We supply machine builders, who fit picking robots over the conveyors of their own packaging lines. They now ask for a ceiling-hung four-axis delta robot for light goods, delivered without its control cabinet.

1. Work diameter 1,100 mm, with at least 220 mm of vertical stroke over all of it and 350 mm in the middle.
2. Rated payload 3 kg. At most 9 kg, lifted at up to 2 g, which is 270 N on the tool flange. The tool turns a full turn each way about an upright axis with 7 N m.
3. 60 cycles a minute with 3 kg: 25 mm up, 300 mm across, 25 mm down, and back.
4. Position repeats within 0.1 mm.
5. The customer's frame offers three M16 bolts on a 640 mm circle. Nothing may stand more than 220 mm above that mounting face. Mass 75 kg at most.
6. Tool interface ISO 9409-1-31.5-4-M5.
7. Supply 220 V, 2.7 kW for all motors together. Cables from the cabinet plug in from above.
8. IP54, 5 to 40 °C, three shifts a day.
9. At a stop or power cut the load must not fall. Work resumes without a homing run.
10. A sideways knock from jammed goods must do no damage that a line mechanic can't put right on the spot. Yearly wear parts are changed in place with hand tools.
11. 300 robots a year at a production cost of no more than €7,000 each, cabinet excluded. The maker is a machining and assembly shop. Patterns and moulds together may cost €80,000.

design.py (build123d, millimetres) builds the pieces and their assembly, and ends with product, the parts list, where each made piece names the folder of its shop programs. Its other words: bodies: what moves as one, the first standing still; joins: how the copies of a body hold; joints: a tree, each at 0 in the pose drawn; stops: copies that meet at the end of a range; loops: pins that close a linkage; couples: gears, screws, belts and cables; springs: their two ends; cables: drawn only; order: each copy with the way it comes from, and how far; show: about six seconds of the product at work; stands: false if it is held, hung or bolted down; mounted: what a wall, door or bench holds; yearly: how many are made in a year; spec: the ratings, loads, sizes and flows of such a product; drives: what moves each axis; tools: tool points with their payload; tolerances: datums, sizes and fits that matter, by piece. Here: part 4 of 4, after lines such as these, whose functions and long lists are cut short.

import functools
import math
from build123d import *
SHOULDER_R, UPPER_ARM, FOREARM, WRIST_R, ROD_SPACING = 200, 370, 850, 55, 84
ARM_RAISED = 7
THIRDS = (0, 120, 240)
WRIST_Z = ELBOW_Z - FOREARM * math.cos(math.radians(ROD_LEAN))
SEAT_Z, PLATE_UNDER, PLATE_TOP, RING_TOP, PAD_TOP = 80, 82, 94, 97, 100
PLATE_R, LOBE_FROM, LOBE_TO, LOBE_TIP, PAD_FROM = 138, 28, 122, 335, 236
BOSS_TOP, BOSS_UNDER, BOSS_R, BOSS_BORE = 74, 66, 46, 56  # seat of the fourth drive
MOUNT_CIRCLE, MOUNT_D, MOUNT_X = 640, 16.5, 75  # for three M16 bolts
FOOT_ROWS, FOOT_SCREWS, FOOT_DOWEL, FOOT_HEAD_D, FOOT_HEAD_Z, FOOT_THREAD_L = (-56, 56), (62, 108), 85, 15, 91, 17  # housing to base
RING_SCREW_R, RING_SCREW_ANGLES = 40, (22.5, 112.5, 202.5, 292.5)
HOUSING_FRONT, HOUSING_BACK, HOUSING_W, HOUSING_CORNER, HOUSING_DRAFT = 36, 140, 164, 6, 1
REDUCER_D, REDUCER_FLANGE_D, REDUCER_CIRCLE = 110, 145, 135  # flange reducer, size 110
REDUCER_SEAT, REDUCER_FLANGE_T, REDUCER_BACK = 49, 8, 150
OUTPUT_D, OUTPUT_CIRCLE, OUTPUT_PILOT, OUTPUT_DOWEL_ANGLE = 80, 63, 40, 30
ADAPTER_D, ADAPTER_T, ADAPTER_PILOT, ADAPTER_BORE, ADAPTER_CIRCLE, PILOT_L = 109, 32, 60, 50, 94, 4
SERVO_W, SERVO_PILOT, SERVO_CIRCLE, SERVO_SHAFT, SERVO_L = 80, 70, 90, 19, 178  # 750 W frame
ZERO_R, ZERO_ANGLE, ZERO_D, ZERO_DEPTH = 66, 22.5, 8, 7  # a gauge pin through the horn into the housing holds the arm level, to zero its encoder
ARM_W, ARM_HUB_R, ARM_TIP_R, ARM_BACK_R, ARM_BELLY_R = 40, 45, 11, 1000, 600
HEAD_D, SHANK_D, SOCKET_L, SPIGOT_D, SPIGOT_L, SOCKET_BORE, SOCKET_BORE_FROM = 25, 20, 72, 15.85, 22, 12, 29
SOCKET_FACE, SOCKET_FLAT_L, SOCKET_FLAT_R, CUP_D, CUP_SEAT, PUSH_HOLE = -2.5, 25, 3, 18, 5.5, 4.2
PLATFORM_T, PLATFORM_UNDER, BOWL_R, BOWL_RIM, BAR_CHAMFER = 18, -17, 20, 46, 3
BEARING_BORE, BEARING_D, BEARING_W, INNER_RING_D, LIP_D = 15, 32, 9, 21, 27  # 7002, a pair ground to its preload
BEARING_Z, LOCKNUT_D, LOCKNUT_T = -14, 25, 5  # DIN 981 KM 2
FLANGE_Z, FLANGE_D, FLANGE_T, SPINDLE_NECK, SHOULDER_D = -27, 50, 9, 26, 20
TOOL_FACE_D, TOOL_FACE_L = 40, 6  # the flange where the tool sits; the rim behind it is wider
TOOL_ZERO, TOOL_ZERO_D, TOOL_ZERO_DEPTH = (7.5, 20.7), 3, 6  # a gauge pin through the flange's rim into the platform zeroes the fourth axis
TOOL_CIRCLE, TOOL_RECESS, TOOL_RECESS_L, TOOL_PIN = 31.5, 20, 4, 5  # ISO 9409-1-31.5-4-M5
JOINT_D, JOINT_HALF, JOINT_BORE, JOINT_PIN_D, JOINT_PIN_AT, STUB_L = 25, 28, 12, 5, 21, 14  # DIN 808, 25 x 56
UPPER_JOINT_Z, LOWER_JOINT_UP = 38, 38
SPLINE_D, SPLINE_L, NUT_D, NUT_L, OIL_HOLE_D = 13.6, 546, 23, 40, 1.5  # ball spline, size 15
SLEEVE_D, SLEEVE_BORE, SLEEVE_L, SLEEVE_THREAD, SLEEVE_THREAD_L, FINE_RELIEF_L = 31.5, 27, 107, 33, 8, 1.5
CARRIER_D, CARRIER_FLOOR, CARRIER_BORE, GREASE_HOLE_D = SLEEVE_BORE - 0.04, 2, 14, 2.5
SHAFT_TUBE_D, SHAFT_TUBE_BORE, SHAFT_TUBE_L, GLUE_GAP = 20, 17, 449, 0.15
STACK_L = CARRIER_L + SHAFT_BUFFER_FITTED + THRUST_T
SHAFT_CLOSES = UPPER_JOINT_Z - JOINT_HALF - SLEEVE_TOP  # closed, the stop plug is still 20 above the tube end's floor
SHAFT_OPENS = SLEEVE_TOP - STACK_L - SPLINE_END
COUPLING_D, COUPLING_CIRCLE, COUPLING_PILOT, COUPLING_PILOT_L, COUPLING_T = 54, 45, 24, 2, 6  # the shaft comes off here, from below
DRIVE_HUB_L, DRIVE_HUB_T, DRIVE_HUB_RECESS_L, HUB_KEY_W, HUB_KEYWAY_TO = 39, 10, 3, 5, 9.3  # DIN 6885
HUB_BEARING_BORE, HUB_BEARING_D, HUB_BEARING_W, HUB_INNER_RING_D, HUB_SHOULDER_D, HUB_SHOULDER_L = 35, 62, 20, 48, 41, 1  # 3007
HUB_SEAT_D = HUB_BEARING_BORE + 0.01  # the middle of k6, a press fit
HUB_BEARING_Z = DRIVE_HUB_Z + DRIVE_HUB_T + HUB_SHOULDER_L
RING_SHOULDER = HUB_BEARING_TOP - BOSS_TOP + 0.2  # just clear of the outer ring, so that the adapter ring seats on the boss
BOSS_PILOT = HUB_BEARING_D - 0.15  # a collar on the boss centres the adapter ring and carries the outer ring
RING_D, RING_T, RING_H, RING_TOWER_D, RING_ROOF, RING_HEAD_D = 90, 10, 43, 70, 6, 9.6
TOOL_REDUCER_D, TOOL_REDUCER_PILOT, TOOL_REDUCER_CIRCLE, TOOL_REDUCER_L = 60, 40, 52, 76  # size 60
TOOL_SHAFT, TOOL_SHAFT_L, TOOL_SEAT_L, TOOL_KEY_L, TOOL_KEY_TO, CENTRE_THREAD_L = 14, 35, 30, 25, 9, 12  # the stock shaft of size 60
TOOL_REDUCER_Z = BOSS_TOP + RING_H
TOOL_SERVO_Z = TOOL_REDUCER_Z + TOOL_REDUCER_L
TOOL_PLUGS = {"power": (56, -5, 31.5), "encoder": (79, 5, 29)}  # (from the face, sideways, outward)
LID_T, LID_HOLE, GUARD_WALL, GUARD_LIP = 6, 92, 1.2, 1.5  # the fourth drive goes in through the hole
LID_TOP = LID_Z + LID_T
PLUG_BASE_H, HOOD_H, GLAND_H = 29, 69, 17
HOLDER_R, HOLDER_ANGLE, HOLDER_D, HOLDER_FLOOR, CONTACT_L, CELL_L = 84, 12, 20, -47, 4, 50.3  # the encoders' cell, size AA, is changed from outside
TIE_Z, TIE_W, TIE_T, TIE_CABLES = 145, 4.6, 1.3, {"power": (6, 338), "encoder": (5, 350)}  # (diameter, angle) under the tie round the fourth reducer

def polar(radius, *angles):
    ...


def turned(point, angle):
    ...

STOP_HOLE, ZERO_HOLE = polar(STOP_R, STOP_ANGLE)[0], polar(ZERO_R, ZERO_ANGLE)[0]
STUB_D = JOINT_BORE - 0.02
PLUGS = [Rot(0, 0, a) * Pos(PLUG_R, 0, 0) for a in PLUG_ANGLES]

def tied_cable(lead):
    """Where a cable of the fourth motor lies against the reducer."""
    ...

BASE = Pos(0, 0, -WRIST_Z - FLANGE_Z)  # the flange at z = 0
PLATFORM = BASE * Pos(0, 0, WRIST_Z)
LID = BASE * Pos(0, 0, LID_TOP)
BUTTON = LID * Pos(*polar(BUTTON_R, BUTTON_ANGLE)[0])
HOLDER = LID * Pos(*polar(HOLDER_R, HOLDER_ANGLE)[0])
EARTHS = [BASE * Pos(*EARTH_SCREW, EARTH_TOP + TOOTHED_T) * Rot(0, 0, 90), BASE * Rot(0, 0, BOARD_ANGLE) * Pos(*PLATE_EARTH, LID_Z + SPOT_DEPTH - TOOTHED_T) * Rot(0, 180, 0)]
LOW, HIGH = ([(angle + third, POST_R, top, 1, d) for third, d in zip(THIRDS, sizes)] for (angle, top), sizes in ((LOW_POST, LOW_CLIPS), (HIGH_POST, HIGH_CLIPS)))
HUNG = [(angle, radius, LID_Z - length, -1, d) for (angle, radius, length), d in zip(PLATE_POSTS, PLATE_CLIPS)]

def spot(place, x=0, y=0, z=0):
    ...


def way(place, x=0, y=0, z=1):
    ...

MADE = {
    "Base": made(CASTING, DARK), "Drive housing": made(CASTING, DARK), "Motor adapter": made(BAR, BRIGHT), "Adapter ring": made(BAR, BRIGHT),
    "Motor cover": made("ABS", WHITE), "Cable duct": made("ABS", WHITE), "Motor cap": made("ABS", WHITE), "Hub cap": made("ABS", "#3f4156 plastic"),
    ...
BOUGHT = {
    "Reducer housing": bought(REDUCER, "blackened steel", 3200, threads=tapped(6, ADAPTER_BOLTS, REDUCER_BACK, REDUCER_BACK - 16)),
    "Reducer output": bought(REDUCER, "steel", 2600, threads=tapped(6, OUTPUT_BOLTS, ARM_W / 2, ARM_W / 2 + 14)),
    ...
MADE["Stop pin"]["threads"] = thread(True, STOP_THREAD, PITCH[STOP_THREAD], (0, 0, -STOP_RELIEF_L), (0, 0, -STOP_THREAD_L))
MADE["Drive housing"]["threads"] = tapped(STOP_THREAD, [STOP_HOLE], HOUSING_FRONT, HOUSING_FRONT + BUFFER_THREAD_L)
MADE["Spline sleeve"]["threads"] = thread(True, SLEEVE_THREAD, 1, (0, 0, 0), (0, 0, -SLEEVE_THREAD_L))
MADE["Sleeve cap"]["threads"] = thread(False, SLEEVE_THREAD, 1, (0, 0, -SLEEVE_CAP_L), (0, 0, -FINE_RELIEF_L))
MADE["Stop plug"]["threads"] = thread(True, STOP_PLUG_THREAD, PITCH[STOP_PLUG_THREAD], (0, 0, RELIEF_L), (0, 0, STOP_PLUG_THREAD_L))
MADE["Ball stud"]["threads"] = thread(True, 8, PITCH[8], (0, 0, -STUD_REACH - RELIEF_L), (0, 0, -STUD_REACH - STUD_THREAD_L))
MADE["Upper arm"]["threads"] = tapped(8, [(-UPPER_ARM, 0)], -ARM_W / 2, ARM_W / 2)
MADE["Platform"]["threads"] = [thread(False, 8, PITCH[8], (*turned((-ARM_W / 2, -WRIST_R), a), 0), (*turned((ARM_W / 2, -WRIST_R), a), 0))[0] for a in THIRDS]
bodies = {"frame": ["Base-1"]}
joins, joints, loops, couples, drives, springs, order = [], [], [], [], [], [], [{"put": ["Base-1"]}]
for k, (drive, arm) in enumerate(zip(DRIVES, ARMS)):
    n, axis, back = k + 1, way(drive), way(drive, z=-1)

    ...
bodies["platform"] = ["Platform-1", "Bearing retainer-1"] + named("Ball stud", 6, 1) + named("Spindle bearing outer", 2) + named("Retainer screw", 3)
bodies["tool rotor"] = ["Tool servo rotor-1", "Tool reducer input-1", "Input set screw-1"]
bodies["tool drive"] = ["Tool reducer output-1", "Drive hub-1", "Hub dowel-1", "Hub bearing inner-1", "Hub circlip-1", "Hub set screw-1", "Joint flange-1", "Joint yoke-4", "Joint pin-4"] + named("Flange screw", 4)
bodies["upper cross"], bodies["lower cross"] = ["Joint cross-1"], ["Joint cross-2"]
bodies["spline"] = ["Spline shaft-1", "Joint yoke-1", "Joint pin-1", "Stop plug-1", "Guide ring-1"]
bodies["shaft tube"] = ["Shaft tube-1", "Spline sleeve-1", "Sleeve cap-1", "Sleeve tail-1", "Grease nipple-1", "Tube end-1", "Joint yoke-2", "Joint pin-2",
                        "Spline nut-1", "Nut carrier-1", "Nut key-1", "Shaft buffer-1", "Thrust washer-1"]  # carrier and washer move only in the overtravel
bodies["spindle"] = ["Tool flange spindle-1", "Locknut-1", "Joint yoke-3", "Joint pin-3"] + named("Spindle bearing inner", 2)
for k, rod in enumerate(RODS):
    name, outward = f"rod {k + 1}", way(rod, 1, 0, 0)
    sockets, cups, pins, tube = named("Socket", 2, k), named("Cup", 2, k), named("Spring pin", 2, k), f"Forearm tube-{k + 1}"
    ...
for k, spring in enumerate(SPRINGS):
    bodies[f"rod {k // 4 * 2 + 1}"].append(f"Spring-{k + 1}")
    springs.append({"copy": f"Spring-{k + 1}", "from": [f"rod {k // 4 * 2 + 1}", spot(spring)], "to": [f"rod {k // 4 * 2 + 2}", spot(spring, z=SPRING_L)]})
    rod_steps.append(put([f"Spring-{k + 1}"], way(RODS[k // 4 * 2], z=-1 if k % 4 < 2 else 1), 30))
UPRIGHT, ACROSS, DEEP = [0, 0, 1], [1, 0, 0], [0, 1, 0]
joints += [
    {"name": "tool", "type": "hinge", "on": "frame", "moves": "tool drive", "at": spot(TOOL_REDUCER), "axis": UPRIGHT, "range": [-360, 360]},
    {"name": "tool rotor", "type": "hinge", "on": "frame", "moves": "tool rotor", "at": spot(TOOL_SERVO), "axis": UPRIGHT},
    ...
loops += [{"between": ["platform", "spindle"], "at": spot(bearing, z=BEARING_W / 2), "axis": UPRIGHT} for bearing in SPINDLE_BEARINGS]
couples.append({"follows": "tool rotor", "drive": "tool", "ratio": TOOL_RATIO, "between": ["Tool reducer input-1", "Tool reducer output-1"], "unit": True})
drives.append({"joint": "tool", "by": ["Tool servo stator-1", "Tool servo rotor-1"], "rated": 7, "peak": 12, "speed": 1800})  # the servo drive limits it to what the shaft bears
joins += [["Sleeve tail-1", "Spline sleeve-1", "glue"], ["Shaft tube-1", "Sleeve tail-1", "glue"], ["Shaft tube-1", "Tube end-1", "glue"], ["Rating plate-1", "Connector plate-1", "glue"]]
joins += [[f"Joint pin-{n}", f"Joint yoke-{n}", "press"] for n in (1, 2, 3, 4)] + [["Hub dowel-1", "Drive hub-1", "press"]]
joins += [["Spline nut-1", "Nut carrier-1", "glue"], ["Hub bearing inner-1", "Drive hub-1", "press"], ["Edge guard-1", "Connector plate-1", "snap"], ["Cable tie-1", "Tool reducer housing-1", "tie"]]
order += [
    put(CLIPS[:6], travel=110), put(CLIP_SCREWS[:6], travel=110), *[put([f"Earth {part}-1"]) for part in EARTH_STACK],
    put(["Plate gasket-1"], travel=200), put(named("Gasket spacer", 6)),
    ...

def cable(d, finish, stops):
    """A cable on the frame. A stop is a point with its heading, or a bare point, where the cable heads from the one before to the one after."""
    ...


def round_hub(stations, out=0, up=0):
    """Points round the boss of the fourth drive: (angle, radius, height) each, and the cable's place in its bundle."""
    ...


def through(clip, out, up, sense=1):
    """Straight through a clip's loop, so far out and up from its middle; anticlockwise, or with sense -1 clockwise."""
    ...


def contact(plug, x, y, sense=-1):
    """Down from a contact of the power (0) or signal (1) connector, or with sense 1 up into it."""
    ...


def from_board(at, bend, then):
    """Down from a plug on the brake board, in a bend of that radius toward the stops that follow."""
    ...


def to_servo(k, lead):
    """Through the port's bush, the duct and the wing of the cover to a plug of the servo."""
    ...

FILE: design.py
def to_tool_servo(lead):
    """Up past the adapter ring's flat, through the plate and under the tie to a plug of the fourth motor."""
    (along, side, out), angle = TOOL_PLUGS[lead], TIE_CABLES[lead][1]
    tied = [(spot(BASE, *tied_cable(lead), TIE_Z + end * TIE_W), UPRIGHT) for end in (-1, 1)]
    return ([(spot(BASE, *polar(40, angle)[0], LID_TOP), UPRIGHT)] + round_hub([(angle, 38.8, TOOL_REDUCER_Z)]) + tied
            + [(spot(BASE, 34.5, side, z), UPRIGHT) for z in (TOOL_SERVO_Z - 18, TOOL_SERVO_Z + along - 20)] + [spot(BASE, out + 2, side, TOOL_SERVO_Z + along)])


def wound(k, lead, clips, places, height):
    """From clip to clip round the boss, past the second, third and first drive's bay, and into its own; places: the cable's in each bundle."""
    stops = []
    for n, place in zip((1, 2, 0), places):
        stops += round_hub([(clips[n][0] - behind, radius, height) for behind, radius in BETWEEN_CLIPS], *place) if stops else []
        stops += through(clips[n], *place)
    return stops + to_servo(k, lead)


BOARD_PLUG_H = 7
BOARD_PLUGS = {"supply": (-15, -26), "button": (13, -25.5), "cell": (13, 0), "signals": (0, 33), "brakes": [(x, -14) for x in (-15, -3, 9)], "encoders": [(x, 13) for x in (-11, -2.5, 6, 14.5)]}
BETWEEN_CLIPS = ((88, 67), (60, 64), (30, 66))  # (degrees before the next clip, radius)
# Each cable's place (out, up) in the bundles that it passes, for drives 1 to 3: under the plate first, then bay by bay
POWER_PLACES = [[(0, 5), (0, 4), (-2.4, 2.4), (2, 0)], [(0, -5), (3.5, -2)], [(-5, 0), (-3.5, -2), (2.4, -2.4)]]
BRAKE_PLACES = [[(-3.4, -3.5), (-5.4, 3.1), (-3.2, -3.2), (-3.5, 0)], [(-4.9, 0.4), (5.4, 3.1)], [(4.2, -2.6), (0, -6.2), (3.2, 3.2)]]
SIGNAL_PLACES = [[(-1.7, 4.1), (-2.5, -1.4), (-2.5, 0), (0, 0)], [(0, -0.6), (2.5, -1.4)], [(3.3, 3), (0, 2.9), (2.5, 0)]]
# The spans from the plate's clips down to the base's: (angle, radius, height)
POWER_SPAN = [(302, 64.5, 43), (325, 65, 28), (346, 67, 18)]
BRAKE_SPAN = [(240, 58, 62), (275, 54, 47), (310, 54, 34), (340, 58, 23)]
SIGNAL_SPAN = [(240, 58, 74), (274, 54, 67), (298, 57, 56), (318, 64, 44)]

# Supply, all from the cabinet, which is left out:
#   motor power   three phases + PE from four servo drives on 220 V, 4.8 A (14 A peak) a shoulder and 2.8 A for the tool:
#                 power connector, orange cables, motors
#   24 V, 1.2 A   power connector, brake board, three brakes. At a stop the cabinet brakes the motors on their path, then its safety relay cuts the drives
#                 and drops the brake line; a 33 V two-way suppressor on each coil lets the brakes close in 20 ms. The button on top feeds the brakes from
#                 the steady 24 V line, to set the arms on their gauge pins; a drive that is off shorts its motor, so that the platform sinks slowly
#   5 V, 0.6 A    from the servo drives with the encoder data: signal connector, poles 1 to 16, 20-pole lead, brake board, a 9-pole socket and a green cable
#                 for each encoder (5 V, 0 V, data pair, cell pair, thermal pair, screen)
#   3.6 V, 0.2 mA the cell in the connector plate keeps the encoders' turn counts: brake board, which shares it among the four 9-pole sockets, green cables, encoders
#   24 V, 10 mA   the four motors' thermal protectors, which the brake board puts in series: 20-pole lead, poles 17 and 18, safety relay; the screens are on 19 and 20
#   earth         power connector, one wire and screw each for the base and the connector plate, on bare faces
# All plugs on the board latch, and none fits a socket of another job: 24 V is on JST XA with 2, 3 and 4 poles, the cell and the encoders on the smaller JST GH with 2 and 9.
# Each loom passes a clip under the plate, a clip in each bay of the base and a bush that grips it. No lead is longer than drawn: the plate tilts up like a lid on
# the spans between its clips and the base's, while the plugs and crimp contacts go in and its posts are screwed on, and the open hole shows how the spans lie down.
POWER, SIGNAL, CONTROL = "orange rubber", "green rubber", "grey rubber"
SIGNAL_CLIP, BOARD_CLIP, POWER_CLIP = HUNG
cables = [
    *[cable(7, POWER, contact(0, *at) + through(POWER_CLIP, *places[0]) + round_hub(POWER_SPAN, *places[1]) + wound(k, "power", LOW, places[1:], 17))
      for k, (at, places) in enumerate(zip(((-2, 8), (0, -12), (-9, -3)), POWER_PLACES))],
    *[cable(4, CONTROL, from_board(at, 13, through(BOARD_CLIP, *places[0])) + round_hub(BRAKE_SPAN, *[v / 2 for v in places[1]]) + wound(k, "brake", LOW, places[1:], 17))
      for k, (at, places) in enumerate(zip(BOARD_PLUGS["brakes"], BRAKE_PLACES))],
    *[cable(5, SIGNAL, from_board(at, 19, round_hub([(178, 63, 66)], *places[0])) + through(BOARD_CLIP, *places[0]) + round_hub(SIGNAL_SPAN, *places[1]) + wound(k, "encoder", HIGH, places[1:], 35))
      for k, (at, places) in enumerate(zip(BOARD_PLUGS["encoders"][1:], SIGNAL_PLACES))],
    cable(6, POWER, contact(0, 7, 3) + through(POWER_CLIP, 4.6, 0) + round_hub([(302, 69, 56), (324, 58, 70), (335, 45, 87)]) + to_tool_servo("power")),
    cable(5, SIGNAL, from_board(BOARD_PLUGS["encoders"][0], 24, through(SIGNAL_CLIP, -3, 0, -1)) + round_hub([(60, 58, 54), (28, 56, 60), (4, 52, 76), (353, 44, 90)]) + to_tool_servo("encoder")),
    cable(6, CONTROL, from_board(BOARD_PLUGS["signals"], 25.5, through(SIGNAL_CLIP, 2.5, 0, -1)) + round_hub([(68, 66, 65)]) + contact(1, -11, 0, 1)),
    cable(3.5, CONTROL, from_board(BOARD_PLUGS["supply"], 12, through(BOARD_CLIP, 0.6, -4.9)) + contact(0, 6, -15, 1)),
    *[cable(1.5, CONTROL, from_board((BOARD_PLUGS["button"][0] + 5 * lead, BOARD_PLUGS["button"][1]), 6, round_hub([(180, 70, 74)], up=lead)) + through(BOARD_CLIP, 6, 0.3 + lead)
            + round_hub([(226, 67, 66), (250, 64, 59)], up=lead) + through(POWER_CLIP, -5 + lead, 5 + lead) + round_hub([(303, 68, 63), (330, 75, 64)], up=lead) + [(spot(BUTTON, 2 * lead, 0, -25), UPRIGHT)])
      for lead in (-0.75, 0.75)],
    *[cable(1, CONTROL, from_board((BOARD_PLUGS["cell"][0] + lead, BOARD_PLUGS["cell"][1]), 28, through(SIGNAL_CLIP, lead - 0.5, -4, -1)) + round_hub([(63, 67, 48), (32, 78, 47)], lead)
            + [(spot(HOLDER, lead, 0, HOLDER_FLOOR - 2), UPRIGHT)]) for lead in (-0.625, 0.625)],
    cable(3, "yellow rubber", [(spot(EARTHS[0], 0, 16, 2), way(EARTHS[0], 0, 1, 0)), spot(BASE, 4, -75, 80), spot(BASE, -14, -82, 78)] + contact(0, 6, 15, 1)),
    cable(3, "yellow rubber", [(spot(EARTHS[1], 0, 16, 2), way(EARTHS[1], 0, 1, 0)), *round_hub([(185, 88, 94), (205, 86, 94)]), (spot(LID * PLUGS[0], 0, -21.5, -LID_T - 3), way(PLUGS[0], 0, 1, 0))]),
    *[cable(13, "light grey rubber", [spot(LID * plug, z=PLUG_BASE_H + HOOD_H + z) for z in (0, GLAND_H + 52)]) for plug in PLUGS],
]


def shoulders(x, y, depth):
    """The three joint values that put the platform at x, y, so far below the shoulders."""
    move = {}
    for n, angle in enumerate(THIRDS):
        side, inward = turned((x, y), -angle)
        out = WRIST_R - SHOULDER_R - inward
        reach = (out**2 + side**2 + depth**2 + UPPER_ARM**2 - FOREARM**2) / (2 * UPPER_ARM)
        move[f"shoulder {n + 1}"] = round(math.degrees(math.atan2(depth, out) - math.acos(reach / math.hypot(out, depth))) + ARM_RAISED, 1)
    return move


PICK_AND_PLACE = [((-380, 0, 780), 0, 0.7), ((-380, 0, 940), 0, 0.4), ((-380, 0, 780), 0, 0.4), ((380, 0, 780), 180, 0.9), ((380, 0, 940), 180, 0.4), ((380, 0, 780), 180, 0.4),
                  ((0, -330, 780), -180, 0.8), ((0, -330, 980), -180, 0.4), ((0, -330, 780), -180, 0.4), ((0, 400, 780), 90, 0.8), ((0, 400, 940), 90, 0.4), ((0, 0, -WRIST_Z), 0, 1.2)]


def held(datums, *features):
    return {"general": "ISO 2768-mK", "datums": [list(point) for point in datums], "features": list(features)}


def fits(d, z, size, at=(0, 0), **more):
    """A round face, by a point on its skin."""
    return {"at": [at[0], at[1] - d / 2, z], "size": size, **more}


def level(radius, z, place):
    return {"at": [0, -radius, z], "place": place}


# Spigots are drawn 0.02 under their bores, so that h7 on them slides into H7
TOLERANCES = {
    "Base": held([(MOUNT_X, -PAD_FROM - 50, PAD_TOP), (BOSS_PILOT / 2, 0, BOSS_TOP + 4)], fits(BOSS_PILOT, BOSS_TOP + 4, "h9"), level(BOSS_BORE / 2 + 1, HUB_BEARING_Z, 0.1)),
    "Drive housing": held([(0, SEAT_Z, FOOT_DOWEL), (REDUCER_D / 2 + 4, 0, REDUCER_SEAT)], fits(REDUCER_D, REDUCER_SEAT - 5, "H7", position=0.1, ra=1.6),
                          fits(ZERO_D, HOUSING_FRONT + 3, "H7", ZERO_HOLE, position=0.05)),
    "Motor adapter": held([(0, ADAPTER_CIRCLE / 2 - 8, 0), (0, ADAPTER_PILOT / 2 - 0.01, -2)], fits(ADAPTER_PILOT - 0.02, -2, "h7"), fits(SERVO_PILOT, ADAPTER_T - 2, "H7", position=0.03)),
    "Upper arm": held([(0, OUTPUT_D / 2, ARM_W / 2), (OUTPUT_PILOT / 2 - 0.01, 0, ARM_W / 2 + 2)], fits(OUTPUT_PILOT - 0.02, ARM_W / 2 + 2, "h7"),
                      {"at": [-UPPER_ARM, 0, 0], "position": 0.1}, fits(ZERO_D, 0, "H7", ZERO_HOLE, position=0.05)),
    "Socket": held([(SOCKET_FACE, 0, SOCKET_FLAT_L - 8), (2, CUP_D / 2, 0)], {"at": [2, CUP_D / 2, 0], "size": "H7"}, fits(SPIGOT_D, SOCKET_L + 10, "h9")),
    "Platform": held([(0, -WRIST_R, PLATFORM_T / 2), (BEARING_D / 2, 0, 0)], fits(BEARING_D, 0, "H7", ra=0.8), level(LIP_D / 2 + 1, BEARING_Z, 0.1),
                     fits(TOOL_ZERO_D, PLATFORM_UNDER + 3, "H7", TOOL_ZERO, position=0.05)),
    "Tool flange spindle": held([(0, TOOL_CIRCLE / 2, FLANGE_Z), (BEARING_BORE / 2, 0, 0)], fits(BEARING_BORE, 0, "js6", ra=0.8), fits(TOOL_RECESS, FLANGE_Z + 2, "H7"), fits(TOOL_FACE_D, FLANGE_Z + 3, "h7"),
                                fits(STUB_D, LOWER_JOINT_UP - JOINT_PIN_AT, "h7"), fits(TOOL_ZERO_D, FLANGE_Z + FLANGE_T - 1.5, "H7", TOOL_ZERO, position=0.1)),
    "Spline sleeve": held([(0, SLEEVE_BORE / 2 + 1.2, 0), (0, SLEEVE_BORE / 2, -NUT_L)], fits(SLEEVE_BORE, -NUT_L, "H7"), level(SLEEVE_BORE / 2 + 1.2, -SLEEVE_L, 0.1)),
    "Nut carrier": held([(0, NUT_D / 2 + 1, 0), (0, NUT_D / 2, -NUT_L / 2)], fits(NUT_D, -NUT_L / 2, "H7"), fits(CARRIER_D, -NUT_L / 2, "h7", position=0.03)),
    "Sleeve tail": held([(0, SLEEVE_BORE / 2 + 1, 0), (0, (SLEEVE_BORE - GLUE_GAP) / 2, 8)], fits(SLEEVE_BORE - GLUE_GAP, 8, "h9"), level(SHAFT_TUBE_BORE / 2 + 1, SLEEVE_L - STACK_L, 0.1)),
    "Tube end": held([(STUB_D / 2 + 2, 0, 0), (STUB_D / 2, 0, -2)], fits(STUB_D, -2, "h7"), {"at": [JOINT_PIN_D / 2, 0, JOINT_PIN_AT - JOINT_HALF], "size": "H8", "position": 0.05}),
    "Joint flange": held([(0, COUPLING_CIRCLE / 2, COUPLING_T), (0, COUPLING_PILOT / 2 - 0.01, COUPLING_T + 1)], fits(COUPLING_PILOT - 0.02, COUPLING_T + 1, "h7"), fits(STUB_D, -2, "h7")),
    "Drive hub": held([(0, COUPLING_CIRCLE / 2, 0), (0, TOOL_SHAFT / 2, DRIVE_HUB_L / 2)], fits(TOOL_SHAFT, DRIVE_HUB_L / 2, "H7"), fits(COUPLING_PILOT, 2, "H7", position=0.03),
                      fits(HUB_SEAT_D, DRIVE_HUB_L / 2, "js6", position=0.025, ra=0.8)),
    "Adapter ring": held([(0, RING_SCREW_R, 0), (0, HUB_BEARING_D / 2, RING_H / 2)], fits(HUB_BEARING_D, RING_H / 2, "H7", ra=0.8), fits(TOOL_REDUCER_PILOT, RING_H - 2, "H7", position=0.02),
                         level(BOSS_BORE / 2 + 1, RING_SHOULDER, 0.1)),
}

product = {
    "name": "Four-axis delta picking robot",
    "yearly": 300,
    "pieces": {**{name: {"folder": name.lower().replace(" ", "_"), **piece} for name, piece in MADE.items()}, **BOUGHT},
    "bodies": bodies, "joins": joins, "joints": joints, "loops": loops, "couples": couples, "drives": drives, "springs": springs, "cables": cables, "order": order,
    "stops": [{"joint": "telescope", "at": -SHAFT_CLOSES, "between": ["Nut carrier-1", "Joint yoke-1"]}, {"joint": "telescope", "at": SHAFT_OPENS, "between": ["Thrust washer-1", "Stop plug-1"]}],
    "tools": [{"on": "Tool flange spindle-1", "at": spot(PLATFORM, z=FLANGE_Z), "payload_kg": 3}],
    "show": [{"move": {**shoulders(*place), "tool": turn}, "seconds": seconds} for place, turn, seconds in PICK_AND_PLACE],
    "tolerances": TOLERANCES,
    "stands": False, "mounted": ["Base-1"],
    "spec": {"grams": 63000, "volts": 220, "watts": 2700, "ip": 54, "mates": [["Tool flange spindle-1", f"PCD {TOOL_CIRCLE}"], ["Base-1", f"PCD {MOUNT_CIRCLE}"]],
             "loads": [{"joint": "tool", "newton_metres": 7}, {"on": "Tool flange spindle-1", "newtons": 270, "way": [0, 0, -1]}]},  # the 9 kg at most, speeded up at 2 g
}
